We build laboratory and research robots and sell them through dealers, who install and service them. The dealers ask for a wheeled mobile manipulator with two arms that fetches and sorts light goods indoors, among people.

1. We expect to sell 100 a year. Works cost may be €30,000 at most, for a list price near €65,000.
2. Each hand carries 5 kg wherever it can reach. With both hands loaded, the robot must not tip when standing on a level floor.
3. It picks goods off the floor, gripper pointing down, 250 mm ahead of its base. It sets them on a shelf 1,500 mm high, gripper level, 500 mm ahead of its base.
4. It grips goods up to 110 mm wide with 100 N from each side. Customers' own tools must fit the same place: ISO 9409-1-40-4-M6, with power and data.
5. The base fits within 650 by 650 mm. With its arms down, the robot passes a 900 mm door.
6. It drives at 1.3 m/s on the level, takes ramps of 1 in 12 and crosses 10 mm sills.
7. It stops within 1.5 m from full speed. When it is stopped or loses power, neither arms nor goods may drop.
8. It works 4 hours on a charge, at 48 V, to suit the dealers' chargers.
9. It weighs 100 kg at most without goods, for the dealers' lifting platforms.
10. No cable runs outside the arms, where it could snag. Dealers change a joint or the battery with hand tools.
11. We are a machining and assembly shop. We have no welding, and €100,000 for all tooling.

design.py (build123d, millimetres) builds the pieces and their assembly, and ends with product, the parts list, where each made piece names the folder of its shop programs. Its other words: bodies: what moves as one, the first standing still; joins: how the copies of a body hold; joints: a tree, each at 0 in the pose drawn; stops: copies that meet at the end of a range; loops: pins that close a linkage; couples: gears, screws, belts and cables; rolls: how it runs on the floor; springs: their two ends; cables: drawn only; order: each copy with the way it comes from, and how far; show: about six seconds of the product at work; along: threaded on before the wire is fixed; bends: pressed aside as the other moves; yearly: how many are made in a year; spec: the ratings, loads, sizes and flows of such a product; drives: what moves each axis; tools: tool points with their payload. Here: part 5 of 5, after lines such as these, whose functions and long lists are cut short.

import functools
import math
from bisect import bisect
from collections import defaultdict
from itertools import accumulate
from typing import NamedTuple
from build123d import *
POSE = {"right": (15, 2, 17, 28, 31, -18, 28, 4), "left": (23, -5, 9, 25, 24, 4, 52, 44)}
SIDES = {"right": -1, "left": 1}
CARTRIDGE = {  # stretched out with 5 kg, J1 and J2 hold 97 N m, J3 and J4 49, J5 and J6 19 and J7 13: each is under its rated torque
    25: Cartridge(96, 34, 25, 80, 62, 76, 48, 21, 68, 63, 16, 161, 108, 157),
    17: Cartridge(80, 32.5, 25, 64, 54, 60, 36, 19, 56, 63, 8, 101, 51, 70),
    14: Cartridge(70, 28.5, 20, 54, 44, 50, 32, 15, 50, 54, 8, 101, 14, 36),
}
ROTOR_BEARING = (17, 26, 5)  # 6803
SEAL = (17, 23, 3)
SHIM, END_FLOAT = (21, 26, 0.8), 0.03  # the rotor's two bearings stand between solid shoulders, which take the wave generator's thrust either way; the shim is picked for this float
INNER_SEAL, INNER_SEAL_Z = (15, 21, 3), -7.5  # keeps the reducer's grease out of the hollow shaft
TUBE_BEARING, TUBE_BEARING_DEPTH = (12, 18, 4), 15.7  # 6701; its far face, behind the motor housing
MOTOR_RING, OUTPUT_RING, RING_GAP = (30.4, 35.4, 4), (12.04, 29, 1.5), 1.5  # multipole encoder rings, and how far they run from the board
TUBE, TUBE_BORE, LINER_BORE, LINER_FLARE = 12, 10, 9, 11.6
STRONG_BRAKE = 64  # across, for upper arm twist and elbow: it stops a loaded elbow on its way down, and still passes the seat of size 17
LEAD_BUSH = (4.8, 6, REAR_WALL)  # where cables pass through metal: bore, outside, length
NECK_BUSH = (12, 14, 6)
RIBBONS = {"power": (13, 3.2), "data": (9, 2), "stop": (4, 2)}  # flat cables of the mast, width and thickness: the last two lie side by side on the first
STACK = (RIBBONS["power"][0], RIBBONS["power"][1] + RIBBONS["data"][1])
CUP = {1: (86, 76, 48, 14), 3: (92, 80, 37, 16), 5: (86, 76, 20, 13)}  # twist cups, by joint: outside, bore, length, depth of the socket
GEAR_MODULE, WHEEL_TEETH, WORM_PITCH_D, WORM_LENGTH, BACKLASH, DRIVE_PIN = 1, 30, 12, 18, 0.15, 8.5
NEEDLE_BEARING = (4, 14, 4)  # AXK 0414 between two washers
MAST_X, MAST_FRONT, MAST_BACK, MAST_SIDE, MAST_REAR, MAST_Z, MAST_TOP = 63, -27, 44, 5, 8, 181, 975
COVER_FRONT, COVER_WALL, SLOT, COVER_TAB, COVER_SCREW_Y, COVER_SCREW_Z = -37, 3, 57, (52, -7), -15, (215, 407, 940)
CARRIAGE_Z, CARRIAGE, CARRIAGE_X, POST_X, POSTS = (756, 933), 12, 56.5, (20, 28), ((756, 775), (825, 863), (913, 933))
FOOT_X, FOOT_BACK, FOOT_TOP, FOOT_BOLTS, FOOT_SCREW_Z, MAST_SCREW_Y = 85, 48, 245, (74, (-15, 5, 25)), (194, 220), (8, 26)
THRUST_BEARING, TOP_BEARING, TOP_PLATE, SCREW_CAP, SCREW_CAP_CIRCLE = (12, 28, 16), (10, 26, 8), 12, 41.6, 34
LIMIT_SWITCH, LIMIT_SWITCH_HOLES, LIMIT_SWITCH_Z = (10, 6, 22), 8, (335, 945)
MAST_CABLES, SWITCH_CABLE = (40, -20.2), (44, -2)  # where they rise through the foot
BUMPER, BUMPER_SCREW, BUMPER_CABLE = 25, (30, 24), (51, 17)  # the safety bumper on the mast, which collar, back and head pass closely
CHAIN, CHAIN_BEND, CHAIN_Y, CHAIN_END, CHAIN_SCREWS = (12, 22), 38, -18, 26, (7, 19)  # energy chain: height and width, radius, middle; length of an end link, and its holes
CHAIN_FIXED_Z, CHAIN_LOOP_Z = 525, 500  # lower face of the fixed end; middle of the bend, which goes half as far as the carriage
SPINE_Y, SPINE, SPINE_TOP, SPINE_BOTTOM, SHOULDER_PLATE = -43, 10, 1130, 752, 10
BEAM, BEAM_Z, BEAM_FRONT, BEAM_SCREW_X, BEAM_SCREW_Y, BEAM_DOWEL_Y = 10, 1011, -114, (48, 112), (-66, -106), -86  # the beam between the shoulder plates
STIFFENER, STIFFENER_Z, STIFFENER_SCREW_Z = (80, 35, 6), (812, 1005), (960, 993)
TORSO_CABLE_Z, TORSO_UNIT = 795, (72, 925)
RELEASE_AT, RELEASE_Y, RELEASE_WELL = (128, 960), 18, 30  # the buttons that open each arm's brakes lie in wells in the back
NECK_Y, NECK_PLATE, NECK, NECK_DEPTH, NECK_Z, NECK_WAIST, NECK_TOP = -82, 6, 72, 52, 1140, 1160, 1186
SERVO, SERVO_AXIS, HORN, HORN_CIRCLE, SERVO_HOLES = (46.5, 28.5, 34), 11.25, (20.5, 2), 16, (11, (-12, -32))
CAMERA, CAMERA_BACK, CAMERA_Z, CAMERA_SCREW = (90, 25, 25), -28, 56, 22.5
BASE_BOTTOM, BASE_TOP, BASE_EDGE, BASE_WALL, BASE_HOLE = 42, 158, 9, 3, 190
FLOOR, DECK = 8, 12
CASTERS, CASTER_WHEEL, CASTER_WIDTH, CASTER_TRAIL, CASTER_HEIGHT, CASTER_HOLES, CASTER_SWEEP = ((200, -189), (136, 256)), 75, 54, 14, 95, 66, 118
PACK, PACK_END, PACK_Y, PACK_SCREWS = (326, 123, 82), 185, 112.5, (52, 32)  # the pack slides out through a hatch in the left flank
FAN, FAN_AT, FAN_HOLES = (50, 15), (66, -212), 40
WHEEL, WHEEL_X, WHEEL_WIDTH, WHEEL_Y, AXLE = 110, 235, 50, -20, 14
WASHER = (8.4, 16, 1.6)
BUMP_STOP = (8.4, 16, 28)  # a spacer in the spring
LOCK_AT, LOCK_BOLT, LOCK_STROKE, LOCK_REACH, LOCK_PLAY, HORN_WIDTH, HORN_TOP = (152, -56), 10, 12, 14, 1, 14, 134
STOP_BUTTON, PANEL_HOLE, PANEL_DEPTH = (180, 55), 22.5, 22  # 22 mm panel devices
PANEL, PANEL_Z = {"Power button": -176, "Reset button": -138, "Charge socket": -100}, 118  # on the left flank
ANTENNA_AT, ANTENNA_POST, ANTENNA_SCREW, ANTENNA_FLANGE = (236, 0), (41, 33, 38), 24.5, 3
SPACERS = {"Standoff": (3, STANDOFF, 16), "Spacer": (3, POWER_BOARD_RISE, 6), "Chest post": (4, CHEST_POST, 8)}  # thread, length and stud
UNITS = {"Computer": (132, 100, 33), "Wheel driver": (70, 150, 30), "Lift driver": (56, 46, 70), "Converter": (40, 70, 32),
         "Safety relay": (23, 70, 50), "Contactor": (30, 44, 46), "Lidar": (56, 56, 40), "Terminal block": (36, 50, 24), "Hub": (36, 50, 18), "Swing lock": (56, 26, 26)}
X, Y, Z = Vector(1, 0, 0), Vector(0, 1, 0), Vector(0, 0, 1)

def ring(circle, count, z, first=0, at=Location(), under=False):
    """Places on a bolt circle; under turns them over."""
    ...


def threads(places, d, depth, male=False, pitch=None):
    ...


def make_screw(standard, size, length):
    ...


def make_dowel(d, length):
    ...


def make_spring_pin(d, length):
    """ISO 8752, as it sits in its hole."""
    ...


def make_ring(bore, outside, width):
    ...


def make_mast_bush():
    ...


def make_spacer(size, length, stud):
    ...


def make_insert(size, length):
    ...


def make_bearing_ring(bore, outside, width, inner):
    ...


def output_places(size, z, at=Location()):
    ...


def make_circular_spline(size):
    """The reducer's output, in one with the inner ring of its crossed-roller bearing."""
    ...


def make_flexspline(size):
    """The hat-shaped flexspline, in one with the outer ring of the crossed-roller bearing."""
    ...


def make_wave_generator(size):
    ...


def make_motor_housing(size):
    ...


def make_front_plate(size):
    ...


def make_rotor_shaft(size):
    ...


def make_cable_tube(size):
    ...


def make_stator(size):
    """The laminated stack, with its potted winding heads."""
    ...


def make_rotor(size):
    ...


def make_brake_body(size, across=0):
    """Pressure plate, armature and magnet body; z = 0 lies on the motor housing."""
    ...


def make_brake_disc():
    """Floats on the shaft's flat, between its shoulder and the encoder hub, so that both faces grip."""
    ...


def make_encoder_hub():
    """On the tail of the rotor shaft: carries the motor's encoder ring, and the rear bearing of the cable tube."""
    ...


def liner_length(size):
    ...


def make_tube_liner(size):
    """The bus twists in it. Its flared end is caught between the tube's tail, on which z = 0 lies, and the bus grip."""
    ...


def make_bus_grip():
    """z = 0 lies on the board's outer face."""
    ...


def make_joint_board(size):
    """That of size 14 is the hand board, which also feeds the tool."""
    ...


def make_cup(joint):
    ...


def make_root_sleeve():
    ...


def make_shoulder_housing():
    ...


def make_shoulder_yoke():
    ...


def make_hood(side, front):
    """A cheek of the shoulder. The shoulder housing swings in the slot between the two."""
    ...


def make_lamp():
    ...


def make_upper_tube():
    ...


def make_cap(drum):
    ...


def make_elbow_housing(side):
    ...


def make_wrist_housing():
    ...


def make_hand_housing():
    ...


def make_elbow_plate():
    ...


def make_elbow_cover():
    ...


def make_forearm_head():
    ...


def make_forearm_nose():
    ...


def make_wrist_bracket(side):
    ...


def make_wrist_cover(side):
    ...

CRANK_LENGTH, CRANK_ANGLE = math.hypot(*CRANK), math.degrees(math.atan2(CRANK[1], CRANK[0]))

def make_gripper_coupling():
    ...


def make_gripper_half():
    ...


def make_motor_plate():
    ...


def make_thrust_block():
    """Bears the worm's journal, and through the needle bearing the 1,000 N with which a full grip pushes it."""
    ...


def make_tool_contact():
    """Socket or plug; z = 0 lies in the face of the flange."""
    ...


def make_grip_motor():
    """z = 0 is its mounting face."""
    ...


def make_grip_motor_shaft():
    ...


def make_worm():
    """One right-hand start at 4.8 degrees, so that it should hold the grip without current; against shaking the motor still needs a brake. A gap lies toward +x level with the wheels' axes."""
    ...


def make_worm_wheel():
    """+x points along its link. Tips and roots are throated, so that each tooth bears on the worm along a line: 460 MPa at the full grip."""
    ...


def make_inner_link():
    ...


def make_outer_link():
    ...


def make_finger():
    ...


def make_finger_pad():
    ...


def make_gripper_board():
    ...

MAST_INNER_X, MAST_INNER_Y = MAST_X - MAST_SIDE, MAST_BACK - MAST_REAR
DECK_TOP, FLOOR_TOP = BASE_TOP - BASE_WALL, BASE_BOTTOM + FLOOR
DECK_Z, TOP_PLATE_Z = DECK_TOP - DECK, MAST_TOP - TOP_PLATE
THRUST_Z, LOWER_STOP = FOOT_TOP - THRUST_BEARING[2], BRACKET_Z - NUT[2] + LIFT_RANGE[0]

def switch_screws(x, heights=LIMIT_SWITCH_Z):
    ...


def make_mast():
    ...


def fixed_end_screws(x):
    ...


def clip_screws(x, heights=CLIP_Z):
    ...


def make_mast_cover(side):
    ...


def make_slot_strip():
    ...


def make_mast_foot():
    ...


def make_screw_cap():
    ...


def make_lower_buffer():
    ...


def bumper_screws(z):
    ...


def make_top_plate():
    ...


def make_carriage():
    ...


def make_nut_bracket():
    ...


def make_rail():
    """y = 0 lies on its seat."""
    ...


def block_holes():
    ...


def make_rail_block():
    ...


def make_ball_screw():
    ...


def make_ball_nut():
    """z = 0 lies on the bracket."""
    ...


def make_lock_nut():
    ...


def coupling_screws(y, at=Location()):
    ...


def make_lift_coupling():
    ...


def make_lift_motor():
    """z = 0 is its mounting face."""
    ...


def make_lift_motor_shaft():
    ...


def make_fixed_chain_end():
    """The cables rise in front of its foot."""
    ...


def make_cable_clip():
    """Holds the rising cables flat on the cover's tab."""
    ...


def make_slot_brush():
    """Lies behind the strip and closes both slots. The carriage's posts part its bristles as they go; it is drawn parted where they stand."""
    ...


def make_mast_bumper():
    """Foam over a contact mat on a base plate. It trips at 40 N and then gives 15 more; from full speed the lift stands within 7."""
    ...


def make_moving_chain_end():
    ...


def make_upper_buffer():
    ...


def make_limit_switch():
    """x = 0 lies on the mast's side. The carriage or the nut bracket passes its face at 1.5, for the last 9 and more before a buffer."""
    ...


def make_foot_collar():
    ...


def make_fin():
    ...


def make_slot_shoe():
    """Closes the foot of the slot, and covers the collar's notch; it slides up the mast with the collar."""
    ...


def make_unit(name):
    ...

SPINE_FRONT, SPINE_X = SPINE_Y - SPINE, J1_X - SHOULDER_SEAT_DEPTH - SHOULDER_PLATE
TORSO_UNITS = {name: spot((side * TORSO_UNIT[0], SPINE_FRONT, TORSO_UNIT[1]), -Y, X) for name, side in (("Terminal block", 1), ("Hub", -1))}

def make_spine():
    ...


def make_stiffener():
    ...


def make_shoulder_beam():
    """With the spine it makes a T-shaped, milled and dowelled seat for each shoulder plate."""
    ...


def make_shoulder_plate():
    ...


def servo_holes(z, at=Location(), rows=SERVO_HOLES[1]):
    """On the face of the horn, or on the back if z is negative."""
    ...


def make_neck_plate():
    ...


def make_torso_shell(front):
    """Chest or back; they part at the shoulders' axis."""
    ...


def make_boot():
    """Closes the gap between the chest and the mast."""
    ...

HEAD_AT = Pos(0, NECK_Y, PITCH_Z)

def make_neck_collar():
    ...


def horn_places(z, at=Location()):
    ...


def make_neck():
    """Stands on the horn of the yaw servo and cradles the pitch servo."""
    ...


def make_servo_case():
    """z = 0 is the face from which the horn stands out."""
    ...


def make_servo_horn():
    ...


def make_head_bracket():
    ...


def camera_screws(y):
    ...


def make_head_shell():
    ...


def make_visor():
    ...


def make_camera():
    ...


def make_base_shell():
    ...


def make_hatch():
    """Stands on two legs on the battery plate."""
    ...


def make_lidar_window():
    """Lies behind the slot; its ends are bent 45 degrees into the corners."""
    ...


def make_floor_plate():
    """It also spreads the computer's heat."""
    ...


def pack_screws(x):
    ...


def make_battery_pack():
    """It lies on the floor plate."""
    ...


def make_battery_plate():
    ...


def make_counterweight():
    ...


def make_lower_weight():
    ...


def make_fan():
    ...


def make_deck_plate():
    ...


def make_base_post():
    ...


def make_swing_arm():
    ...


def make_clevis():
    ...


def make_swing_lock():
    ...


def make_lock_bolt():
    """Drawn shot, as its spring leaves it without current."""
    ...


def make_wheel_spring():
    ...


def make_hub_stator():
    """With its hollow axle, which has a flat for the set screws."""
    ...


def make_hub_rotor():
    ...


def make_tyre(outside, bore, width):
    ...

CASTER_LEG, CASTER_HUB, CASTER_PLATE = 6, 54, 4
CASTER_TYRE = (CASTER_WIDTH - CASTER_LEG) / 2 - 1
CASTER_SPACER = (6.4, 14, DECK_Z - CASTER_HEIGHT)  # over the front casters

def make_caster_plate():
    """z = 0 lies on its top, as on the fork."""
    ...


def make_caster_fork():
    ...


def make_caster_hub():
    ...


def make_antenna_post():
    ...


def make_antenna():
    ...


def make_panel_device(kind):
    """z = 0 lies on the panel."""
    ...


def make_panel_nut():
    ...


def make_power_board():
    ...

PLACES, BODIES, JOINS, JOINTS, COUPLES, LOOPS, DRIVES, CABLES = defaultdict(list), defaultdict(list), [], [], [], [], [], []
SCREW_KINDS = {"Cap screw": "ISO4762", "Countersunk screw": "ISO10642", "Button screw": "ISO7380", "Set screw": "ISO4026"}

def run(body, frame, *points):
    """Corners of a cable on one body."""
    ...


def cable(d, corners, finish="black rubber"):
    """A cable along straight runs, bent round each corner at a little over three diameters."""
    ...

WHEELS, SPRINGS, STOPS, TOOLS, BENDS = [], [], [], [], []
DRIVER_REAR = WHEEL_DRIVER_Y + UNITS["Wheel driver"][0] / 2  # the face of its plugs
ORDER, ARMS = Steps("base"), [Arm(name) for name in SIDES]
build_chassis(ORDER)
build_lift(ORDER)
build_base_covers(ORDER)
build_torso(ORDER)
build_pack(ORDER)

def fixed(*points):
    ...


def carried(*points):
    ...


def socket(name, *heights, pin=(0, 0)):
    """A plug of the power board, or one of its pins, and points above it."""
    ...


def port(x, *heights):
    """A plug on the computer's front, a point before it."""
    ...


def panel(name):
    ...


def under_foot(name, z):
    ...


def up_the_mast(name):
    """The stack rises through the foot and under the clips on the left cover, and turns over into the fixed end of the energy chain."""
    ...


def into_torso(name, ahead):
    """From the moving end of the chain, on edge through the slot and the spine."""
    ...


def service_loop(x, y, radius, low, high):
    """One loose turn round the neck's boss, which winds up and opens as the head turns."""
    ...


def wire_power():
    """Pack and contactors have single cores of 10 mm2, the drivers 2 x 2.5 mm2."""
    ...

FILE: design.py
def wire_signals():
    under_deck = DECK_Z - 3.5
    cable(3, fixed((STOP_BUTTON[0] - 10, STOP_BUTTON[1], under_deck), (150, STOP_BUTTON[1], under_deck), (60, -70, under_deck), (-48, -114, under_deck), (-48, -114, 100)), "yellow rubber")
    cable(2, fixed(panel("Reset button"), (190, PANEL["Reset button"], PANEL_Z), (140, -131, 107), (-46, -131, 107), (-46, -131, 100)), "yellow rubber")
    x, y, z = panel("Charge socket")
    cable(2, fixed((x, y - 6, z), (230, y - 6, z), (150, -125, 107), (-57, -125, 107), (-57, -125, 100)), "yellow rubber")  # pilot contact
    # the run line, from the relay's instant contacts to the stop inputs of wheel driver, lift driver and computer; that of the torso goes up the mast
    cable(2, fixed((-60, -119, 100), (-60, -119, 122), (-60, DRIVER_REAR, 122)), "yellow rubber")
    cable(2, fixed((-45, -107, 92), (-45, -98, 92), (-20, -98, 92), (-20, -85, 92)), "yellow rubber")
    cable(2, fixed((-52, -107, 72), (-52, -86, 72)), "yellow rubber")
    for side in SIDES.values():  # coil and switch of each swing lock
        x, y, z = side * (LOCK_AT[0] - UNITS["Swing lock"][0] / 2), LOCK_AT[1], DECK_Z - 5
        cable(2.5, fixed((x, y, z), (side * 110, y, z), (side * 70, -116, z + 1), (side * 70, DRIVER_REAR, z + 1)), "red rubber")
    for x, y in ((42, -146), (98, -156)):  # coil and mirror contact of each contactor
        cable(3, fixed((-52, y, 100), (-52, y, 109.5), (x, y, 109.5), (x, y, 96)), "yellow rubber")
    cable(3, fixed(*port(-130), (-130, -120, 64), (-118, -150, 64), (-118, -198, 64), (-44, -198, 60), (-23, -198, 60)), "blue rubber")  # lidar
    cable(3, fixed(*port(-74, 105), (-46, -70, 105), (-28, -70, 105)), "blue rubber")  # CAN to the lift driver
    cable(3, fixed((-12, -80, 120), (-12, -80, 134), (-12, DRIVER_REAR, 134)), "blue rubber")  # and on to the wheel driver
    for side, way in ((1, [(205, 80), (-70, 80), (-70, 20)]), (-1, [(-200, 6), (-120, 6)])):
        x, y = side * ANTENNA_AT[0], ANTENNA_AT[1]
        cable(2, fixed((x, y, BASE_TOP + ANTENNA_POST[2] - 20), *((u, v, under_deck - 3) for u, v in [(x, y), *way]), (*way[-1], FLOOR_TOP + UNITS["Computer"][2])))
    (lower, upper), wall, corner, (x, y) = LIMIT_SWITCH_Z, MAST_INNER_X - LIMIT_SWITCH[1] / 2, MAST_INNER_Y - 1.6, SWITCH_CABLE
    for way, offset in (([(wall, 0, lower - LIMIT_SWITCH[2] / 2), (wall, 0, FOOT_TOP + 45)], -2), ([(wall, LIMIT_SWITCH[0] / 2, upper + 6), (wall, corner, upper + 6), (wall, corner, LOWER_STOP - 10)], 2)):
        cable(2, fixed(*way, (x + offset, y, FOOT_TOP + 14), (x + offset, y, 113 - offset), (x + offset, -44, 113 - offset), (28, -44, 113 - offset)))
    u, v = BUMPER_CABLE  # both channels of the bumper, to the safety relay
    cable(3, fixed((u, v, MAST_TOP), (u, v, TOP_PLATE_Z - 7), (u, corner, TOP_PLATE_Z - 19), (u, corner, LOWER_STOP - 10), (x, y + 3, FOOT_TOP + 14), (x, y + 3, 105), (33, -40, 105), (31, -92, 103),
                   (-24, -116, 94), (-40.5, -116, 94)), "yellow rubber")


def wire_torso():
    block, hub = (at.position for at in TORSO_UNITS.values())
    ahead, bottom, thick = SPINE_FRONT - 14, CHAIN_LOOP_Z - CHAIN_BEND, {name: size[1] for name, size in RIBBONS.items()}
    cable(thick["power"], fixed(*socket("mast", 135), under_foot("power", 135), *up_the_mast("power")), "red rubber")
    cable(thick["data"], fixed(*port(-60, 130), (24, -36, 130), under_foot("data", 130), *up_the_mast("data")), "blue rubber")
    cable(thick["stop"], fixed((-56, -110, 100), (-56, -110, 125), (under_foot("stop", 0)[0], -60, 125), under_foot("stop", 125), *up_the_mast("stop")), "yellow rubber")
    cable(CHAIN[0], fixed((CHAIN_BEND, CHAIN_Y, CHAIN_FIXED_Z), (CHAIN_BEND, CHAIN_Y, bottom)) + carried((-CHAIN_BEND, CHAIN_Y, bottom), (-CHAIN_BEND, CHAIN_Y, CARRIAGE_Z[0] - CHAIN_END)), "black plastic")
    cable(thick["power"], carried(*into_torso("power", ahead), (block.X, ahead, TORSO_CABLE_Z + 14), (block.X, ahead, block.Z - 25)), "red rubber")
    cable(thick["data"], carried(*into_torso("data", ahead), (hub.X, ahead, TORSO_CABLE_Z + 14), (hub.X, ahead, hub.Z - 25)), "blue rubber")
    cable(thick["stop"], carried(*into_torso("stop", ahead - 6), (block.X + 10, ahead - 6, TORSO_CABLE_Z + 6), (block.X + 10, ahead - 6, block.Z - 25)), "yellow rubber")
    for side, start in ((1, [block + (18, -12, -20)]), (-1, [block + (0, -24, -20), block + (0, -47, -20), (-RELEASE_AT[0] + 14, block.Y - 47, block.Z - 20)])):  # to each release button and back
        x, z = side * RELEASE_AT[0], RELEASE_AT[1]
        cable(3, carried(*start, (x + 6 * side, ahead + 2, block.Z - 20), (x + 6 * side, -38, block.Z - 10), (x, -22, z), (x, RELEASE_Y - PANEL_DEPTH, z)), "yellow rubber")
    for z, finish in ((10, "blue rubber"), (0, "yellow rubber"), (-10, "red rubber")):  # CAN for the arms; the run line and the drive bus for the neck
        cable(2, carried(hub + (0, -18, z), hub + (0, -47, z), block + (0, -47, z), block + (0, -24, z)), finish)
    top, front = hub + (0, -12, 25), SPINE_FRONT - STIFFENER[1] - 4
    cable(3, carried(top + X * 8, top + (8, 0, 10), (-52, front, 968), (10, front, 968), (10, BEAM_DOWEL_Y, 1030), (27, NECK_Y + 2, 1090)) + service_loop(27, NECK_Y + 2, 25, 1146, 1150) + run("neck", Location(), (27, NECK_Y + 2, NECK_TOP))
          + run("head", HEAD_AT, (27, 2, 6), (62, CAMERA_BACK - 12, 30), (62, CAMERA_BACK - 12, CAMERA_Z), (CAMERA[0] / 2, CAMERA_BACK - 12, CAMERA_Z)), "blue rubber")
    cable(2, carried(top, top + Z * 20, (-56, -78, 995), (-56, -78, 1025), (-24, NECK_Y, 1060), (-24, NECK_Y, SPINE_TOP - SERVO[2])))
    cable(2, carried((SERVO_AXIS, NECK_Y - 3, 1112), (23, NECK_Y - 3, 1112)) + service_loop(23, NECK_Y - 3, 19, 1143, 1153) + run("neck", Location(), (23, NECK_Y - 3, 1176), (SERVO[2] / 2, NECK_Y - 3, 1176)))


wire_power()
wire_signals()
wire_torso()


def placed(name, piece):
    return [place * piece for place in PLACES[name]]


if __name__ == "__main__":
    assembly = Compound(children=[
        *placed("Floor plate", make_floor_plate()),  # Floor plate
        *placed("Base post", make_base_post()),  # Base post
        *placed("Lift driver", make_unit("Lift driver")),  # Lift driver
        *placed("Converter", make_unit("Converter")),  # Converter
        *placed("Safety relay", make_unit("Safety relay")),  # Safety relay
        *placed("Contactor", make_unit("Contactor")),  # Contactor
        *placed("Lidar", make_unit("Lidar")),  # Lidar
        *placed("Spacer", make_spacer(*SPACERS["Spacer"])),  # Spacer
        *placed("Power board", make_power_board()),  # Power board
        *placed("Fan", make_fan()),  # Fan
        *placed("Counterweight", make_counterweight()),  # Counterweight
        *placed("Lower weight", make_lower_weight()),  # Lower weight
        *placed("Caster spacer", make_ring(*CASTER_SPACER)),  # Caster spacer
        *placed("Washer M8", make_ring(*WASHER)),  # Washer M8
        *placed("Swing arm", make_swing_arm()),  # Swing arm
        *placed("Hub motor stator", make_hub_stator()),  # Hub motor stator
        *placed("Hub motor rotor", make_hub_rotor()),  # Hub motor rotor
        *placed("Hub motor tyre", make_tyre(WHEEL, 80, WHEEL_WIDTH)),  # Hub motor tyre
        *placed("Clevis", make_clevis()),  # Clevis
        *placed("Wheel spring", make_wheel_spring()),  # Wheel spring
        *placed("Swing lock", make_swing_lock()),  # Swing lock
        *placed("Lock bolt", make_lock_bolt()),  # Lock bolt
        *placed("Deck plate", make_deck_plate()),  # Deck plate
        *placed("Wheel driver", make_unit("Wheel driver")),  # Wheel driver
        *placed("Bump stop", make_ring(*BUMP_STOP)),  # Bump stop
        *placed("Caster tyre", make_tyre(CASTER_WHEEL, CASTER_HUB, CASTER_TYRE)),  # Caster tyre
        *placed("Caster plate", make_caster_plate()),  # Caster plate
        *placed("Caster fork", make_caster_fork()),  # Caster fork
        *placed("Caster hub", make_caster_hub()),  # Caster hub
        *placed("Computer", make_unit("Computer")),  # Computer
        *placed("Mast foot", make_mast_foot()),  # Mast foot
        *placed("Mast bush", make_mast_bush()),  # Mast bush
        *placed("Thrust bearing outer ring", make_bearing_ring(*THRUST_BEARING, False)),  # Thrust bearing outer ring
        *placed("Thrust bearing inner ring", make_bearing_ring(*THRUST_BEARING, True)),  # Thrust bearing inner ring
        *placed("Screw cap", make_screw_cap()),  # Screw cap
        *placed("Lower buffer", make_lower_buffer()),  # Lower buffer
        *placed("Ball screw", make_ball_screw()),  # Ball screw
        *placed("Ball nut", make_ball_nut()),  # Ball nut
        *placed("Lock nut", make_lock_nut()),  # Lock nut
        *placed("Lift coupling", make_lift_coupling()),  # Lift coupling
        *placed("Lift motor", make_lift_motor()),  # Lift motor
        *placed("Lift motor shaft", make_lift_motor_shaft()),  # Lift motor shaft
        *placed("Nut bracket", make_nut_bracket()),  # Nut bracket
        *placed("Mast", make_mast()),  # Mast
        *placed("Rail", make_rail()),  # Rail
        *placed("Rail block", make_rail_block()),  # Rail block
        *placed("Limit switch", make_limit_switch()),  # Limit switch
        *placed("Carriage", make_carriage()),  # Carriage
        *placed("Moving chain end", make_moving_chain_end()),  # Moving chain end
        *placed("Fixed chain end", make_fixed_chain_end()),  # Fixed chain end
        *placed("Cable clip", make_cable_clip()),  # Cable clip
        *placed("Slot brush", make_slot_brush()),  # Slot brush
        *placed("Mast bumper", make_mast_bumper()),  # Mast bumper
        *placed("Top plate", make_top_plate()),  # Top plate
        *placed("Bearing 6000 outer ring", make_bearing_ring(*TOP_BEARING, False)),  # Bearing 6000 outer ring
        *placed("Bearing 6000 inner ring", make_bearing_ring(*TOP_BEARING, True)),  # Bearing 6000 inner ring
        *placed("Upper buffer", make_upper_buffer()),  # Upper buffer
        *placed("Slot strip", make_slot_strip()),  # Slot strip
        *placed("Mast cover right", make_mast_cover(-1)),  # Mast cover right
        *placed("Mast cover left", make_mast_cover(1)),  # Mast cover left
        *placed("Base shell", make_base_shell()),  # Base shell
        *placed("Lidar window", make_lidar_window()),  # Lidar window
        *placed("Stop button", make_panel_device("stop")),  # Stop button
        *placed("Panel nut", make_panel_nut()),  # Panel nut
        *placed("Power button", make_panel_device("button")),  # Power button
        *placed("Reset button", make_panel_device("button")),  # Reset button
        *placed("Charge socket", make_panel_device("socket")),  # Charge socket
        *placed("Antenna post", make_antenna_post()),  # Antenna post
        *placed("Antenna", make_antenna()),  # Antenna
        *placed("Foot collar", make_foot_collar()),  # Foot collar
        *placed("Fin", make_fin()),  # Fin
        *placed("Slot shoe", make_slot_shoe()),  # Slot shoe
        *placed("Spine", make_spine()),  # Spine
        *placed("Terminal block", make_unit("Terminal block")),  # Terminal block
        *placed("Hub", make_unit("Hub")),  # Hub
        *placed("Stiffener", make_stiffener()),  # Stiffener
        *placed("Shoulder beam", make_shoulder_beam()),  # Shoulder beam
        *placed("Neck plate", make_neck_plate()),  # Neck plate
        *placed("Neck bush", make_ring(*NECK_BUSH)),  # Neck bush
        *placed("Servo case", make_servo_case()),  # Servo case
        *placed("Servo horn", make_servo_horn()),  # Servo horn
        *placed("Neck", make_neck()),  # Neck
        *placed("Neck collar", make_neck_collar()),  # Neck collar
        *placed("Head bracket", make_head_bracket()),  # Head bracket
        *placed("Head shell", make_head_shell()),  # Head shell
        *placed("Camera", make_camera()),  # Camera
        *placed("Visor", make_visor()),  # Visor
        *placed("Shoulder plate", make_shoulder_plate()),  # Shoulder plate
        *placed("Motor housing 25", make_motor_housing(25)),  # Motor housing 25
        *placed("Lead bush", make_ring(*LEAD_BUSH)),  # Lead bush
        *placed("Stator 25", make_stator(25)),  # Stator 25
        *placed("Bearing 6803 outer ring", make_bearing_ring(*ROTOR_BEARING, False)),  # Bearing 6803 outer ring
        *placed("Bearing 6803 inner ring", make_bearing_ring(*ROTOR_BEARING, True)),  # Bearing 6803 inner ring
        *placed("Rotor shaft 25", make_rotor_shaft(25)),  # Rotor shaft 25
        *placed("Rotor 25", make_rotor(25)),  # Rotor 25
        *placed("Front plate 25", make_front_plate(25)),  # Front plate 25
        *placed("Shaft seal", make_ring(*SEAL)),  # Shaft seal
        *placed("Bearing shim", make_ring(*SHIM)),  # Bearing shim
        *placed("Wave generator 25", make_wave_generator(25)),  # Wave generator 25
        *placed("Flexspline 25", make_flexspline(25)),  # Flexspline 25
        *placed("Circular spline 25", make_circular_spline(25)),  # Circular spline 25
        *placed("Brake body 25", make_brake_body(25)),  # Brake body 25
        *placed("Brake disc 25", make_brake_disc()),  # Brake disc 25
        *placed("Standoff", make_spacer(*SPACERS["Standoff"])),  # Standoff
        *placed("Encoder hub", make_encoder_hub()),  # Encoder hub
        *placed("Bearing 6701 outer ring", make_bearing_ring(*TUBE_BEARING, False)),  # Bearing 6701 outer ring
        *placed("Bearing 6701 inner ring", make_bearing_ring(*TUBE_BEARING, True)),  # Bearing 6701 inner ring
        *placed("Motor encoder ring", make_ring(*MOTOR_RING)),  # Motor encoder ring
        *placed("Inner seal", make_ring(*INNER_SEAL)),  # Inner seal
        *placed("Cable tube 25", make_cable_tube(25)),  # Cable tube 25
        *placed("Output encoder ring", make_ring(*OUTPUT_RING)),  # Output encoder ring
        *placed("Joint board", make_joint_board(25)),  # Joint board
        *placed("Hand board", make_joint_board(14)),  # Hand board
        *placed("Bus grip", make_bus_grip()),  # Bus grip
        *placed("Tube liner 25", make_tube_liner(25)),  # Tube liner 25
        *placed("Tube liner 17", make_tube_liner(17)),  # Tube liner 17
        *placed("Tube liner 14", make_tube_liner(14)),  # Tube liner 14
        *placed("Root sleeve", make_root_sleeve()),  # Root sleeve
        *placed("Back", make_torso_shell(False)),  # Back
        *placed("Release button", make_panel_device("button")),  # Release button
        *placed("Chest", make_torso_shell(True)),  # Chest
        *placed("Chest post", make_spacer(*SPACERS["Chest post"])),  # Chest post
        *placed("Boot", make_boot()),  # Boot
        *placed("Battery plate", make_battery_plate()),  # Battery plate
        *placed("Hatch", make_hatch()),  # Hatch
        *placed("Battery pack", make_battery_pack()),  # Battery pack
        *placed("Twist cup J1", make_cup(1)),  # Twist cup J1
        *placed("Shoulder housing", make_shoulder_housing()),  # Shoulder housing
        *placed("Shoulder yoke", make_shoulder_yoke()),  # Shoulder yoke
        *placed("Hood right front", make_hood(-1, True)),  # Hood right front
        *placed("Lamp", make_lamp()),  # Lamp
        *placed("Hood right rear", make_hood(-1, False)),  # Hood right rear
        *placed("Upper tube", make_upper_tube()),  # Upper tube
        *placed("Motor housing 17", make_motor_housing(17)),  # Motor housing 17
        *placed("Stator 17", make_stator(17)),  # Stator 17
        *placed("Rotor shaft 17", make_rotor_shaft(17)),  # Rotor shaft 17
        *placed("Rotor 17", make_rotor(17)),  # Rotor 17
        *placed("Front plate 17", make_front_plate(17)),  # Front plate 17
        *placed("Wave generator 17", make_wave_generator(17)),  # Wave generator 17
        *placed("Flexspline 17", make_flexspline(17)),  # Flexspline 17
        *placed("Circular spline 17", make_circular_spline(17)),  # Circular spline 17
        *placed("Brake body 17", make_brake_body(17)),  # Brake body 17
        *placed("Brake disc 17", make_brake_disc()),  # Brake disc 17
        *placed("Strong brake body", make_brake_body(17, STRONG_BRAKE)),  # Strong brake body
        *placed("Strong brake disc", make_brake_disc()),  # Strong brake disc
        *placed("Cable tube 17", make_cable_tube(17)),  # Cable tube 17
        *placed("Twist cup J3", make_cup(3)),  # Twist cup J3
        *placed("Elbow housing right", make_elbow_housing(-1)),  # Elbow housing right
        *placed("Elbow cap", make_cap("elbow")),  # Elbow cap
        *placed("Elbow plate", make_elbow_plate()),  # Elbow plate
        *placed("Forearm head", make_forearm_head()),  # Forearm head
        *placed("Elbow cover", make_elbow_cover()),  # Elbow cover
        *placed("Forearm nose", make_forearm_nose()),  # Forearm nose
        *placed("Motor housing 14", make_motor_housing(14)),  # Motor housing 14
        *placed("Stator 14", make_stator(14)),  # Stator 14
        *placed("Rotor shaft 14", make_rotor_shaft(14)),  # Rotor shaft 14
        *placed("Rotor 14", make_rotor(14)),  # Rotor 14
        *placed("Front plate 14", make_front_plate(14)),  # Front plate 14
        *placed("Wave generator 14", make_wave_generator(14)),  # Wave generator 14
        *placed("Flexspline 14", make_flexspline(14)),  # Flexspline 14
        *placed("Circular spline 14", make_circular_spline(14)),  # Circular spline 14
        *placed("Brake body 14", make_brake_body(14)),  # Brake body 14
        *placed("Brake disc 14", make_brake_disc()),  # Brake disc 14
        *placed("Cable tube 14", make_cable_tube(14)),  # Cable tube 14
        *placed("Twist cup J5", make_cup(5)),  # Twist cup J5
        *placed("Wrist housing", make_wrist_housing()),  # Wrist housing
        *placed("Wrist cap", make_cap("wrist")),  # Wrist cap
        *placed("Wrist bracket right", make_wrist_bracket(-1)),  # Wrist bracket right
        *placed("Hand housing", make_hand_housing()),  # Hand housing
        *placed("Hand cap", make_cap("hand")),  # Hand cap
        *placed("Wrist cover right", make_wrist_cover(-1)),  # Wrist cover right
        *placed("Gripper coupling", make_gripper_coupling()),  # Gripper coupling
        *placed("Tool socket", make_tool_contact()),  # Tool socket
        *placed("Tool plug", make_tool_contact()),  # Tool plug
        *placed("Motor plate", make_motor_plate()),  # Motor plate
        *placed("Grip motor", make_grip_motor()),  # Grip motor
        *placed("Grip motor shaft", make_grip_motor_shaft()),  # Grip motor shaft
        *placed("Worm", make_worm()),  # Worm
        *placed("Needle bearing", make_ring(*NEEDLE_BEARING)),  # Needle bearing
        *placed("Thrust block", make_thrust_block()),  # Thrust block
        *placed("Gripper half", make_gripper_half()),  # Gripper half
        *placed("Gripper board", make_gripper_board()),  # Gripper board
        *placed("Inner link", make_inner_link()),  # Inner link
        *placed("Worm wheel", make_worm_wheel()),  # Worm wheel
        *placed("Finger", make_finger()),  # Finger
        *placed("Finger pad", make_finger_pad()),  # Finger pad
        *placed("Outer link", make_outer_link()),  # Outer link
        *placed("Hood left front", make_hood(1, True)),  # Hood left front
        *placed("Hood left rear", make_hood(1, False)),  # Hood left rear
        *placed("Elbow housing left", make_elbow_housing(1)),  # Elbow housing left
        *placed("Wrist bracket left", make_wrist_bracket(1)),  # Wrist bracket left
        *placed("Wrist cover left", make_wrist_cover(1)),  # Wrist cover left
        *placed("Cap screw M4x8", make_screw("ISO4762", 4, 8)),  # Cap screw M4x8
        *placed("Cap screw M3x6", make_screw("ISO4762", 3, 6)),  # Cap screw M3x6
        *placed("Cap screw M3x20", make_screw("ISO4762", 3, 20)),  # Cap screw M3x20
        *placed("Cap screw M8x10", make_screw("ISO4762", 8, 10)),  # Cap screw M8x10
        *placed("Set screw M6x10", make_screw("ISO4026", 6, 10)),  # Set screw M6x10
        *placed("Dowel 10x45", make_dowel(10, 45)),  # Dowel 10x45
        *placed("Dowel 6x45", make_dowel(6, 45)),  # Dowel 6x45
        *placed("Countersunk screw M5x16", make_screw("ISO10642", 5, 16)),  # Countersunk screw M5x16
        *placed("Cap screw M8x35", make_screw("ISO4762", 8, 35)),  # Cap screw M8x35
        *placed("Cap screw M3x12", make_screw("ISO4762", 3, 12)),  # Cap screw M3x12
        *placed("Cap screw M3x10", make_screw("ISO4762", 3, 10)),  # Cap screw M3x10
        *placed("Cap screw M5x14", make_screw("ISO4762", 5, 14)),  # Cap screw M5x14
        *placed("Cap screw M5x20", make_screw("ISO4762", 5, 20)),  # Cap screw M5x20
        *placed("Cap screw M5x16", make_screw("ISO4762", 5, 16)),  # Cap screw M5x16
        *placed("Countersunk screw M3x10", make_screw("ISO10642", 3, 10)),  # Countersunk screw M3x10
        *placed("Countersunk screw M6x16", make_screw("ISO10642", 6, 16)),  # Countersunk screw M6x16
        *placed("Cap screw M5x12", make_screw("ISO4762", 5, 12)),  # Cap screw M5x12
        *placed("Cap screw M5x40", make_screw("ISO4762", 5, 40)),  # Cap screw M5x40
        *placed("Countersunk screw M5x12", make_screw("ISO10642", 5, 12)),  # Countersunk screw M5x12
        *placed("Button screw M5x10", make_screw("ISO7380", 5, 10)),  # Button screw M5x10
        *placed("Button screw M3x12", make_screw("ISO7380", 3, 12)),  # Button screw M3x12
        *placed("Countersunk screw M3x30", make_screw("ISO10642", 3, 30)),  # Countersunk screw M3x30
        *placed("Countersunk screw M3x16", make_screw("ISO10642", 3, 16)),  # Countersunk screw M3x16
        *placed("Cap screw M4x16", make_screw("ISO4762", 4, 16)),  # Cap screw M4x16
        *placed("Cap screw M2.5x10", make_screw("ISO4762", 2.5, 10)),  # Cap screw M2.5x10
        *placed("Cap screw M4x14", make_screw("ISO4762", 4, 14)),  # Cap screw M4x14
        *placed("Cap screw M2x6", make_screw("ISO4762", 2, 6)),  # Cap screw M2x6
        *placed("Insert M3", make_insert(3, 4)),  # Insert M3
        *placed("Cap screw M2.5x8", make_screw("ISO4762", 2.5, 8)),  # Cap screw M2.5x8
        *placed("Insert M4", make_insert(4, 8)),  # Insert M4
        *placed("Cap screw M4x10", make_screw("ISO4762", 4, 10)),  # Cap screw M4x10
        *placed("Cap screw M3x8", make_screw("ISO4762", 3, 8)),  # Cap screw M3x8
        *placed("Cap screw M3x25", make_screw("ISO4762", 3, 25)),  # Cap screw M3x25
        *placed("Dowel 3x10", make_dowel(3, 10)),  # Dowel 3x10
        *placed("Cap screw M3x30", make_screw("ISO4762", 3, 30)),  # Cap screw M3x30
        *placed("Cap screw M3x40", make_screw("ISO4762", 3, 40)),  # Cap screw M3x40
        *placed("Cap screw M3x35", make_screw("ISO4762", 3, 35)),  # Cap screw M3x35
        *placed("Cap screw M3x16", make_screw("ISO4762", 3, 16)),  # Cap screw M3x16
        *placed("Dowel 4x16", make_dowel(4, 16)),  # Dowel 4x16
        *placed("Cap screw M4x20", make_screw("ISO4762", 4, 20)),  # Cap screw M4x20
        *placed("Cap screw M4x25", make_screw("ISO4762", 4, 25)),  # Cap screw M4x25
        *placed("Countersunk screw M4x10", make_screw("ISO10642", 4, 10)),  # Countersunk screw M4x10
        *placed("Countersunk screw M3x8", make_screw("ISO10642", 3, 8)),  # Countersunk screw M3x8
        *placed("Cap screw M3x14", make_screw("ISO4762", 3, 14)),  # Cap screw M3x14
        *placed("Dowel 6x12", make_dowel(6, 12)),  # Dowel 6x12
        *placed("Cap screw M6x16", make_screw("ISO4762", 6, 16)),  # Cap screw M6x16
        *placed("Cap screw M2x10", make_screw("ISO4762", 2, 10)),  # Cap screw M2x10
        *placed("Set screw M3x3", make_screw("ISO4026", 3, 3)),  # Set screw M3x3
        *placed("Cap screw M2.5x5", make_screw("ISO4762", 2.5, 5)),  # Cap screw M2.5x5
        *placed("Dowel 4x20", make_dowel(4, 20)),  # Dowel 4x20
        *placed("Dowel 5x20", make_dowel(5, 20)),  # Dowel 5x20
        *placed("Dowel 5x30", make_dowel(5, 30)),  # Dowel 5x30
        *placed("Cap screw M4x30", make_screw("ISO4762", 4, 30)),  # Cap screw M4x30
        *placed("Countersunk screw M8x25", make_screw("ISO10642", 8, 25)),  # Countersunk screw M8x25
        *placed("Cap screw M6x60", make_screw("ISO4762", 6, 60)),  # Cap screw M6x60
        *placed("Cap screw M8x60", make_screw("ISO4762", 8, 60)),  # Cap screw M8x60
        *placed("Countersunk screw M3x12", make_screw("ISO10642", 3, 12)),  # Countersunk screw M3x12
        *placed("Countersunk screw M5x20", make_screw("ISO10642", 5, 20)),  # Countersunk screw M5x20
        *placed("Dowel 6x20", make_dowel(6, 20)),  # Dowel 6x20
        *placed("Spring pin 4x10", make_spring_pin(4, 10)),  # Spring pin 4x10
        *placed("Spring pin 3x8", make_spring_pin(3, 8)),  # Spring pin 3x8
    ])


BLACK, SILVER, ALLOY, STEEL = "#1b1b1e paint", "#c6c4ca paint", "aluminium 6061-T6", "mild steel S235"
MADE = (  # material, finish, pieces
    (ALLOY, "aluminium", [*(f"{name} {size}" for name in ("Motor housing", "Front plate", "Cable tube") for size in CARTRIDGE), "Encoder hub", "Motor plate", "Mast foot", "Screw cap", "Top plate",
                          "Carriage", "Nut bracket", "Spine", "Stiffener", "Shoulder beam", "Shoulder plate", "Neck plate", "Swing arm", "Clevis", "Floor plate", "Deck plate", "Base post", "Battery plate"]),
    (ALLOY, BLACK, [*(f"Twist cup J{joint}" for joint in CUP), "Root sleeve", "Upper tube", "Forearm nose", "Elbow plate", "Elbow cap", "Wrist cap", "Hand cap", "Gripper coupling", "Gripper half", "Slot strip"]),
    (ALLOY, "black anodised", ["Inner link", "Outer link", "Finger"]),
    ("aluminium 6063-T6", SILVER, ["Mast", "Mast cover left", "Mast cover right"]),
    ("structural steel S355", "zinc steel", ["Head bracket"]),
    ("aluminium A356", BLACK, ["Shoulder housing", "Shoulder yoke", "Forearm head", "Wrist housing", "Hand housing", *(f"{name} {side}" for name in ("Elbow housing", "Wrist bracket") for side in SIDES)]),
    ("alloy steel 42CrMo4", "steel", [*(f"Rotor shaft {size}" for size in CARTRIDGE), "Worm"]),  # as sold, 30 HRC; the worm's thread is hardened and polished
    ("phosphor bronze", "bronze", ["Thrust block"]),
    (STEEL, "zinc steel", ["Counterweight", "Lower weight"]),
    ("spring steel", "blackened steel", ["Wheel spring"]),
    ("PA12", BLACK, [*(f"Hood {side} {end}" for side in SIDES for end in ("front", "rear")), "Elbow cover", "Wrist cover left", "Wrist cover right", "Boot", "Neck collar", "Neck", "Antenna post"]),
    ("PA12", SILVER, ["Head shell", "Slot shoe", "Hatch"]),
    (ALLOY, SILVER, ["Fin"]),
    ("ABS", SILVER, ["Base shell", "Foot collar", "Chest", "Back"]),
    ("acrylic", "#16161a plastic", ["Visor", "Lidar window"]),  # smoked, and clear to infrared
    ("rubber NBR", "black rubber", ["Lower buffer"]),
    ("rubber NBR", "white rubber", ["Finger pad"]),
    ("FR4", "green plastic", ["Joint board", "Hand board", "Gripper board", "Power board"]),
)


def bought(name, material, finish, grams, *tapped_holes):
    return {"bought": name, "material": material, "finish": finish, "grams": grams, **({"threads": sum(tapped_holes, [])} if tapped_holes else {})}

def cartridge_parts(size, grams, motor_torque, brake_torque):
    c = CARTRIDGE[size]
    reducer = f"strain wave reducer size {size}, long hat type, {c.ratio - 1}:1, {c.ring} x {c.length}, with crossed-roller bearing and lip seal" + ", outer ring to order" * (size == 25)
    motor = f"frameless motor {c.stator} mm, 48 V, {motor_torque} N m"
    brake = f"spring-applied brake {c.brake} mm, 24 V 5 W, {brake_torque} N m"
    return {f"Circular spline {size}": bought(reducer, "steel", "steel", grams[0], threads(output_places(size, 0), 3, 7.5)), f"Flexspline {size}": bought(reducer, "steel", "steel", grams[1]),
            f"Wave generator {size}": bought(reducer, "steel", "steel", grams[2]), f"Stator {size}": bought(motor, "steel", "copper", grams[3]), f"Rotor {size}": bought(motor, "steel", "blackened steel", grams[4]),
            f"Tube liner {size}": bought(f"PTFE tube {LINER_BORE} x {TUBE_BORE}, {liner_length(size)} long, one end flared", "PTFE", "white plastic", round(0.033 * liner_length(size), 1)),
            f"Brake body {size}": bought(brake, "steel", "zinc steel", grams[5]), f"Brake disc {size}": bought(brake, "steel", "blackened steel", 14)}


def pieces():
    hub, caster, servo = "hub servo motor 110 mm, 48 V 200 W, with encoder and spring-applied brake", "twin-wheel swivel caster 75 mm, 100 kg", "bus servo 12 V, 4 N m stall"
    screw, lift_motor, grip_motor = "ball screw SFU1605 with nut, ends machined, hexagon socket in its top", "servo motor 60 frame, 48 V 400 W, with brake and absolute encoder", "gear motor 22 mm, 24 V 7 W, 64:1, with encoder"
    lock = "locking solenoid, 24 V 8 W, 10 mm bolt shot by its spring, stroke 12, 1.5 kN across the bolt, with position switch"
    chain = "energy chain 12 x 22, bend radius 38, 375 long, with its two end links"
    standard = {name: {"bought": f"{standard} {name.split()[-1]}", "finish": "blackened steel"} for name in PLACES for kind, standard in {**SCREW_KINDS, "Dowel": "ISO2338"}.items() if name.startswith(kind)}
    return {
        **{name: {"folder": name.lower().replace(" ", "_"), "material": material, "finish": finish} for material, finish, names in MADE for name in names},
        **standard, "Washer M8": {"bought": "ISO7089 M8"}, "Insert M3": {"bought": "INSERT M3x4"}, "Insert M4": {"bought": "INSERT M4x8"},
        **{f"Bearing {number} {race} ring": {"bought": f"BEARING {number}"} for number in (6803, 6000) for race in ("inner", "outer")},
        **{f"Thrust bearing {race} ring": bought("matched pair of angular-contact bearings 7001 DF", "steel", "steel", grams) for race, grams in (("inner", 14), ("outer", 28))},
        **cartridge_parts(25, (500, 420, 90, 290, 95, 180), 1.05, 1), **cartridge_parts(17, (260, 255, 45, 170, 45, 120), 0.7, 0.62), **cartridge_parts(14, (175, 205, 30, 95, 28, 90), 0.3, 0.32),
        **{f"Strong brake {part}": bought(f"spring-applied brake {STRONG_BRAKE} mm, 24 V 6 W, 1 N m", "steel", finish, grams) for part, finish, grams in (("body", "zinc steel", 155), ("disc", "blackened steel", 14))},
        **{f"Spring pin {size}": bought(f"slotted spring pin ISO 8752 {size}", "spring steel", "blackened steel", grams) for size, grams in (("4x10", 0.6), ("3x8", 0.3))},
        "Needle bearing": bought("needle thrust bearing AXK 0414 with two AS washers", "steel", "steel", 3), "Bump stop": bought("round spacer 8.4 x 16 x 28", "steel", "zinc steel", 32),
        "Shaft seal": bought("rotary shaft seal 17x23x3", "rubber NBR", "black rubber", 1), "Inner seal": bought("rotary shaft seal 15x21x3", "rubber NBR", "black rubber", 0.9),
        "Bearing shim": bought("shim ring 21 x 26, from a set of 0.6 to 1.0 in steps of 0.025", "spring steel", "steel", 1.2),
        "Bus grip": bought("split strain-relief bush for a 12 hole and a 6 mm bundle", "rubber NBR", "black rubber", 0.6),
        **{f"Bearing 6701 {race} ring": bought("sealed ball bearing 6701-2RS", "steel", "steel", grams) for race, grams in (("inner", 1), ("outer", 2))},
        "Motor encoder ring": bought("multipole encoder ring 35 mm, 86 poles of 1.2 mm on its face", "ferrite", "dark grey plastic", 4),
        "Output encoder ring": bought("absolute encoder disc 29 mm, nonius tracks of 32 and 31 pole pairs", "ferrite", "dark grey plastic", 4),
        "Worm wheel": bought("throated worm wheel, module 1, 30 teeth, bore 5, with pin hole", "aluminium bronze", "bronze", 62),
        "Tool socket": bought("spring-contact socket 8 mm, five poles, 60 V 2 A, on a plugged lead", "PA6", "black plastic", 0.8), "Tool plug": bought("contact plug 8 mm, five poles, 60 V 2 A, on a plugged lead", "PA6", "black plastic", 0.8),
        **{name: bought(f"hexagon spacer M{size} x {length}, male-female, stud {stud}", "brass", "brass", round(make_spacer(size, length, stud).volume * 0.0085, 1), threads([Location()], size, stud, male=True), threads([Pos(0, 0, length)], size, 4 * size - 6))
           for name, (size, length, stud) in SPACERS.items()},
        **{name: bought(f"ribbed nylon cable bush {bore} x {outside} x {length}", "PA6", "white plastic", round(make_ring(bore, outside, length).volume * 0.00114, 2)) for name, (bore, outside, length) in (("Lead bush", LEAD_BUSH), ("Neck bush", NECK_BUSH))},
        "Mast bush": bought("ribbed split strain-relief bush 16 x 10 for flat cables 13 x 5.2", "PA6", "white plastic", 1.5), "Fan": bought("fan 50 x 50 x 15, 24 V 2 W", "PBT", "black plastic", 25),
        "Cable clip": bought("screw-on clip for flat cables 13 x 5.2", "PA6", "white plastic", 0.8, threads(clip_screws(COVER_TAB[0], [0]), 3, STACK[1] + 1.5)),
        "Slot brush": {**bought("double-sided strip brush 57 wide, nylon bristles, self-adhesive", "PA6", "black plastic", 55), "flexible": True},
        "Mast bumper": bought("pressure-sensitive safety bumper 25 high, cut to outline, two normally closed channels, 24 V", "aluminium", "black rubber", 130, threads(bumper_screws(MAST_TOP), 4, 6)),
        "Swing lock": bought(lock, "steel", "zinc steel", 190), "Lock bolt": bought(lock, "steel", "steel", 25),
        "Lamp": bought("LED indicator 12 mm, white, 12 V", "PC", "white plastic", 1),
        "Grip motor": bought(grip_motor, "steel", "steel", 130, threads(ring(16, 2, 0, 90), 2, 5)), "Grip motor shaft": bought(grip_motor, "steel", "steel", 3),
        "Servo case": bought(servo, "aluminium", "black plastic", 76, threads(servo_holes(0) + servo_holes(-SERVO[2]), 2.5, 5)), "Servo horn": bought(servo, "aluminium", "aluminium", 6, threads(horn_places(HORN[1]), 2, 5)),
        "Camera": bought("depth camera, USB 3, 5 V 3 W", "aluminium", "aluminium", 72, threads(camera_screws(CAMERA_BACK), 3, 5)),
        "Fixed chain end": bought(chain, "PA6", "black plastic", 6, threads(fixed_end_screws(COVER_TAB[0]), 3, 9)), "Moving chain end": bought(chain, "PA6", "black plastic", 6),
        "Rail": bought("profile rail HGR20 x 600", "steel", "steel", 1330), "Rail block": bought("rail block HGH20CA", "steel", "steel", 300, threads(block_holes(), 5, 6.5)),
        "Ball screw": bought(screw, "steel", "steel", 1100, threads([Pos(0, 0, THRUST_Z)], 12, 11, male=True, pitch=1)), "Ball nut": bought(screw, "steel", "steel", 190),
        "Lock nut": bought("bearing lock nut M12x1", "steel", "blackened steel", 7, threads([Location()], 12, 6, pitch=1)), "Lift coupling": bought("clamping disc coupling 30 x 34, bores 14 and 10", "aluminium", "aluminium", 50, threads(coupling_screws(0.5), 3, 9)),
        "Lift motor": bought(lift_motor, "aluminium", "black paint", 1600), "Lift motor shaft": bought(lift_motor, "steel", "steel", 70),
        "Upper buffer": bought("rubber buffer 15 x 20 with M4 stud", "rubber", "black rubber", 6, threads([Location()], 4, 6, male=True)), "Limit switch": bought("flat inductive proximity sensor, 24 V, 4 mm on any metal", "zinc", "zinc steel", 8, threads(switch_screws(0, [0]), 3, LIMIT_SWITCH[1])),
        "Hub motor stator": bought(hub, "steel", "steel", 900), "Hub motor rotor": bought(hub, "aluminium", "aluminium", 700), "Hub motor tyre": bought(hub, "polyurethane", "black plastic", 240),
        "Caster plate": bought(caster, "steel", "zinc steel", 260), "Caster fork": bought(caster, "aluminium", "black paint", 190), "Caster hub": bought(caster, "PA6", "light grey plastic", 100),
        "Caster tyre": bought(caster, "polyurethane", "black plastic", 55), "Caster spacer": bought("round spacer 6.4 x 14 x 48", "aluminium", "aluminium", 16),
        "Battery pack": bought("lithium-ion pack 48 V 30 Ah, with protection board, thermistor, 60 A fuse, handle and touch-proof plug", "aluminium", "blue paint", 7200, threads(pack_screws(PACK_END), 5, 10)),
        "Computer": bought("embedded computer, 24 V 40 W, with CAN, two Ethernet ports, Wi-Fi, inertial unit and a 24 V input", "aluminium", "dark grey paint", 700),
        "Wheel driver": bought("two-axis servo driver, 48 V, 2 x 15 A, with safe-stop input, brake and lock outputs and braking resistor, CAN", "aluminium", "black paint", 450), "Lift driver": bought("servo driver, 48 V 30 A, with safe-stop input and brake output, CAN", "aluminium", "black paint", 280),
        "Converter": bought("DC-DC converter 48 V to 24 V, 150 W", "aluminium", "aluminium", 190), "Safety relay": bought("two-channel safety relay, 24 V, with monitored reset, feedback loop, two instant and two delayed outputs (2 s) and a normally closed contact", "PA6", "yellow plastic", 130),
        "Contactor": bought("DC contactor 60 V 100 A with precharge and mirror contact, coil 24 V", "PA6", "black plastic", 180), "Lidar": bought("2D lidar, Ethernet, 24 V 3 W", "PC", "black plastic", 150),
        "Terminal block": bought("distribution block, 30 A in, four outputs with slow 15 A fuses, one with 2 A, and terminals for CAN, the run line and two 2 A release lines", "PA6", "grey plastic", 70), "Hub": bought("USB hub with CAN and servo-bus ports, 24 V; separate servo supply, 48 V in, 12 V 3 A out, with a stop input", "aluminium", "black paint", 60),
        "Antenna": bought("Wi-Fi puck antenna 26 mm", "ABS", "black plastic", 10),
        **{name: bought(what, "PA6", finish, grams, threads([Location()], 22, 12, male=True, pitch=1)) for name, what, finish, grams in (
            ("Stop button", "short-body emergency stop button 22 mm, two normally closed contacts", "#b0203a plastic", 55), ("Power button", "latching push button 22 mm, 48 V 5 A", "steel", 25),
            ("Reset button", "push button 22 mm, one normally open contact", "blue plastic", 20), ("Release button", "push button 22 mm, one normally open contact, 24 V 3 A", "black plastic", 20),
            ("Charge socket", "panel socket 22 mm, 60 V 10 A, two poles and a pilot contact", "black plastic", 22))},
        "Panel nut": bought("panel nut M22x1", "PA6", "black plastic", 2, threads([Location()], 22, 5, pitch=1)),
    }


def both_arms(**moves):
    return {f"{side} {axis.replace('_', ' ')}": value for side in SIDES for axis, value in moves.items()}


GRIPS = {state: {f"{side} grip": round((angle - POSE[side][7]) * WHEEL_TEETH) for side in SIDES} for state, angle in (("open", 10), ("shut", 36))}

LOCKS = {shot: {f"{side} swing lock": 0 if shot else -LOCK_STROKE for side in SIDES} for shot in (True, False)}
product = {
    "name": "Dual-arm wheeled mobile manipulator",
    "yearly": 100,
    "pieces": pieces(),
    "bodies": dict(BODIES),
    # Every screw is set with medium threadlocker.
    "joins": JOINS,
    "joints": JOINTS,
    "stops": STOPS,
    "loops": LOOPS,
    "couples": COUPLES,
    "bends": BENDS,
    "springs": SPRINGS,  # with its own weight, each wheel bears on the floor with 220 N
    "drives": DRIVES,
    "tools": TOOLS,
    "rolls": {"along": [0, -1, 0], "wheels": WHEELS},
    # Balance, with 5 kg in each hand and the lift at the top: 125 kg
    #   Standing, the swing locks are shot, so that the springs push against them and not against the robot. Both arms stretched forward leave 69 N m about the front casters, which is
    #     a slope of 6.1 degrees; both to one side 104 N m, 9 degrees; both straight back 51 N m, 4.6 degrees. One arm stretched out sideways leaves 190 N m, three times what the peak of J2 adds.
    #   Driving, the locks are drawn and the springs take 68 N m of that. So the controller draws them only with the arms drawn in: with the forearms level before the chest 97 N m are left,
    #     against 54 for a stop at 1 m/s2; a skid on locked wheels takes 80 at a friction of 0.6, on the level or on a ramp, and eases the springs by 20.
    #   It works the centre out from the encoders and the joints' currents, reads the slope from the inertial unit, and keeps 40 N m in hand every way. It slows arms that reach out, down to 0.2 m/s at the hands when both are stretched. Ramps are 1 in 12 at most, at 0.5 m/s.
    #   The two wheels brake with 137 N at a friction of 0.4 and 185 N at 0.6, where that ramp pulls with 102 N. Driving forward the arms press them down, and they pull 460 N: sills of 10 mm are taken forward only.
    # Supply rails
    #   48 V, 60 A peak: one pack with its own 60 A fuse, on 10 mm2 leads; the socket charges it through a 10 A fuse and a diode, so that its pins are dead.
    #   48 V drive bus, 60 A peak: from that rail through two contactors in series, back to the power board, and by its fuses to the wheel driver (20 A),
    #     the lift driver (20 A) and the flat power cable in the energy chain (30 A, 4 x 2.5 mm2, 13 x 3.2).
    #   48 V in each arm: J1 and the chain from J2 to the hand have a slow 15 A fuse each, on 2.5 mm2 and XT30 plugs (15 A, 30 A peak). J1 takes 10 A at its rated torque and
    #     full speed and 14 A at its peak; the chain takes 15 A for the second in which J2, elbow and wrist all lift 5 kg at full reach and full speed, and the drivers share a limit of 25 A.
    #   48 V at each tool flange, 0.6 A: behind a quick 1.5 A fuse on the hand board, which guards the 2 A contacts and the gripper's lead.
    #   24 V, 6 A: converter, switched by the power button. It feeds computer, fan, safety relay, lidar (in its Ethernet cable) and, in the flat data cable, the hub and the camera.
    #   24 V release, 1.5 A an arm: from that rail through the relay's closed contact, so that it is live only while the drives are cut, and up the flat stop cable.
    #   12 V, 3 A: the hub's servo supply, from the drive bus, for the two neck servos.
    # Loads and inputs
    #   Hub motors, their brakes and encoders: wheel driver, one hybrid cable through each axle. It also draws the two swing locks, and reads their switches before it drives.
    #   Lift motor, brake and encoder: lift driver, one hybrid cable; both limit switches: its inputs, down the mast.
    #   J1 to J7: each joint board drives its motor and its brake, and reads three phase currents, the winding's thermistor and both encoder rings. The bus (48 V, CAN, run and release lines)
    #     runs through the hollow shafts to the contacts in the tool flange; the gripper board drives the gear motor. The lamp hangs on the 12 V plug of the J3 board.
    #   Stop button and mast bumper: their two channels lie in series on the safety relay. Its instant contacts drop the run line, which is wired to the stop input of wheel driver, lift driver,
    #     computer and hub, and of every joint, hand and gripper board. Arms, neck and lift stop and brake at once (the lift within 6 mm, where the bumper gives 15); the wheels ramp down at 1 m/s2,
    #     in 1.5 s and 1.1 m from full speed. After 2 s the relay drops both contactors: every drive dies, every brake is shut and the swing locks are shot.
    #     It closes again only on the reset button, with both mirror contacts shut and no charger on the pilot.
    #   Release buttons: while one is held, the seven brakes of that arm are open without drive power, and the arm, its weight taken, is moved by hand. With a flat pack the charger feeds them.
    #     The lift is wound by hand, with a key through the mast's top.
    #   Lift and neck: below -150 the head stands before the mast. The controller reads both absolute encoders, and lets the lift pass there only with the head facing forward and not tilted up.
    #     Turned aside, the head nods 15 at most, which keeps its chin off the collar.
    #   Computer: CAN to lift and wheel drivers, Ethernet to the lidar, USB to the hub, and two antennas. The fan draws air in round the wheels and blows it out through the floor plate.
    "cables": CABLES,
    "order": list(ORDER),
    "show": [
        {"move": LOCKS[False], "seconds": 0.1},
        {"move": {"roll": 300, "head pitch": 15, **GRIPS["open"]}, "seconds": 1.4},
        {"move": LOCKS[True], "seconds": 0.1},
        {"move": {"lift": -230, **both_arms(shoulder_pitch=25, shoulder_roll=18, upper_arm_twist=-12, elbow=20, forearm_twist=-30, wrist_pitch=25, wrist_yaw=-25)}, "seconds": 1.4},
        {"move": GRIPS["shut"], "seconds": 1.2},
        {"move": {"lift": 0, "head pitch": 0, **both_arms(shoulder_pitch=5, shoulder_roll=30, upper_arm_twist=-30, elbow=75, forearm_twist=40, wrist_pitch=-20, wrist_yaw=-40)}, "seconds": 1.4},
        {"move": LOCKS[False], "seconds": 0.1},
        {"move": {"roll": 0, "head yaw": 30, **GRIPS["open"]}, "seconds": 1.2},
    ],
    "spec": {"grams": 100000, "volts": 48, "run_hours": 4,
             "flows": [{"of": "air", "bar": 0, "in": [WHEEL_X, WHEEL_Y + WHEEL, FLOOR_TOP + FLOOR], "out": [*FAN_AT, BASE_BOTTOM + FLOOR / 2]}],  # cooling air
             "work": [{"drive": "right grip", "by": "motor", "out": "right first crank", "travel": 55, "newtons": round(2 * 100 * CRANK_LENGTH), "rated": 1200}]},  # 100 N on each of the two pads
}
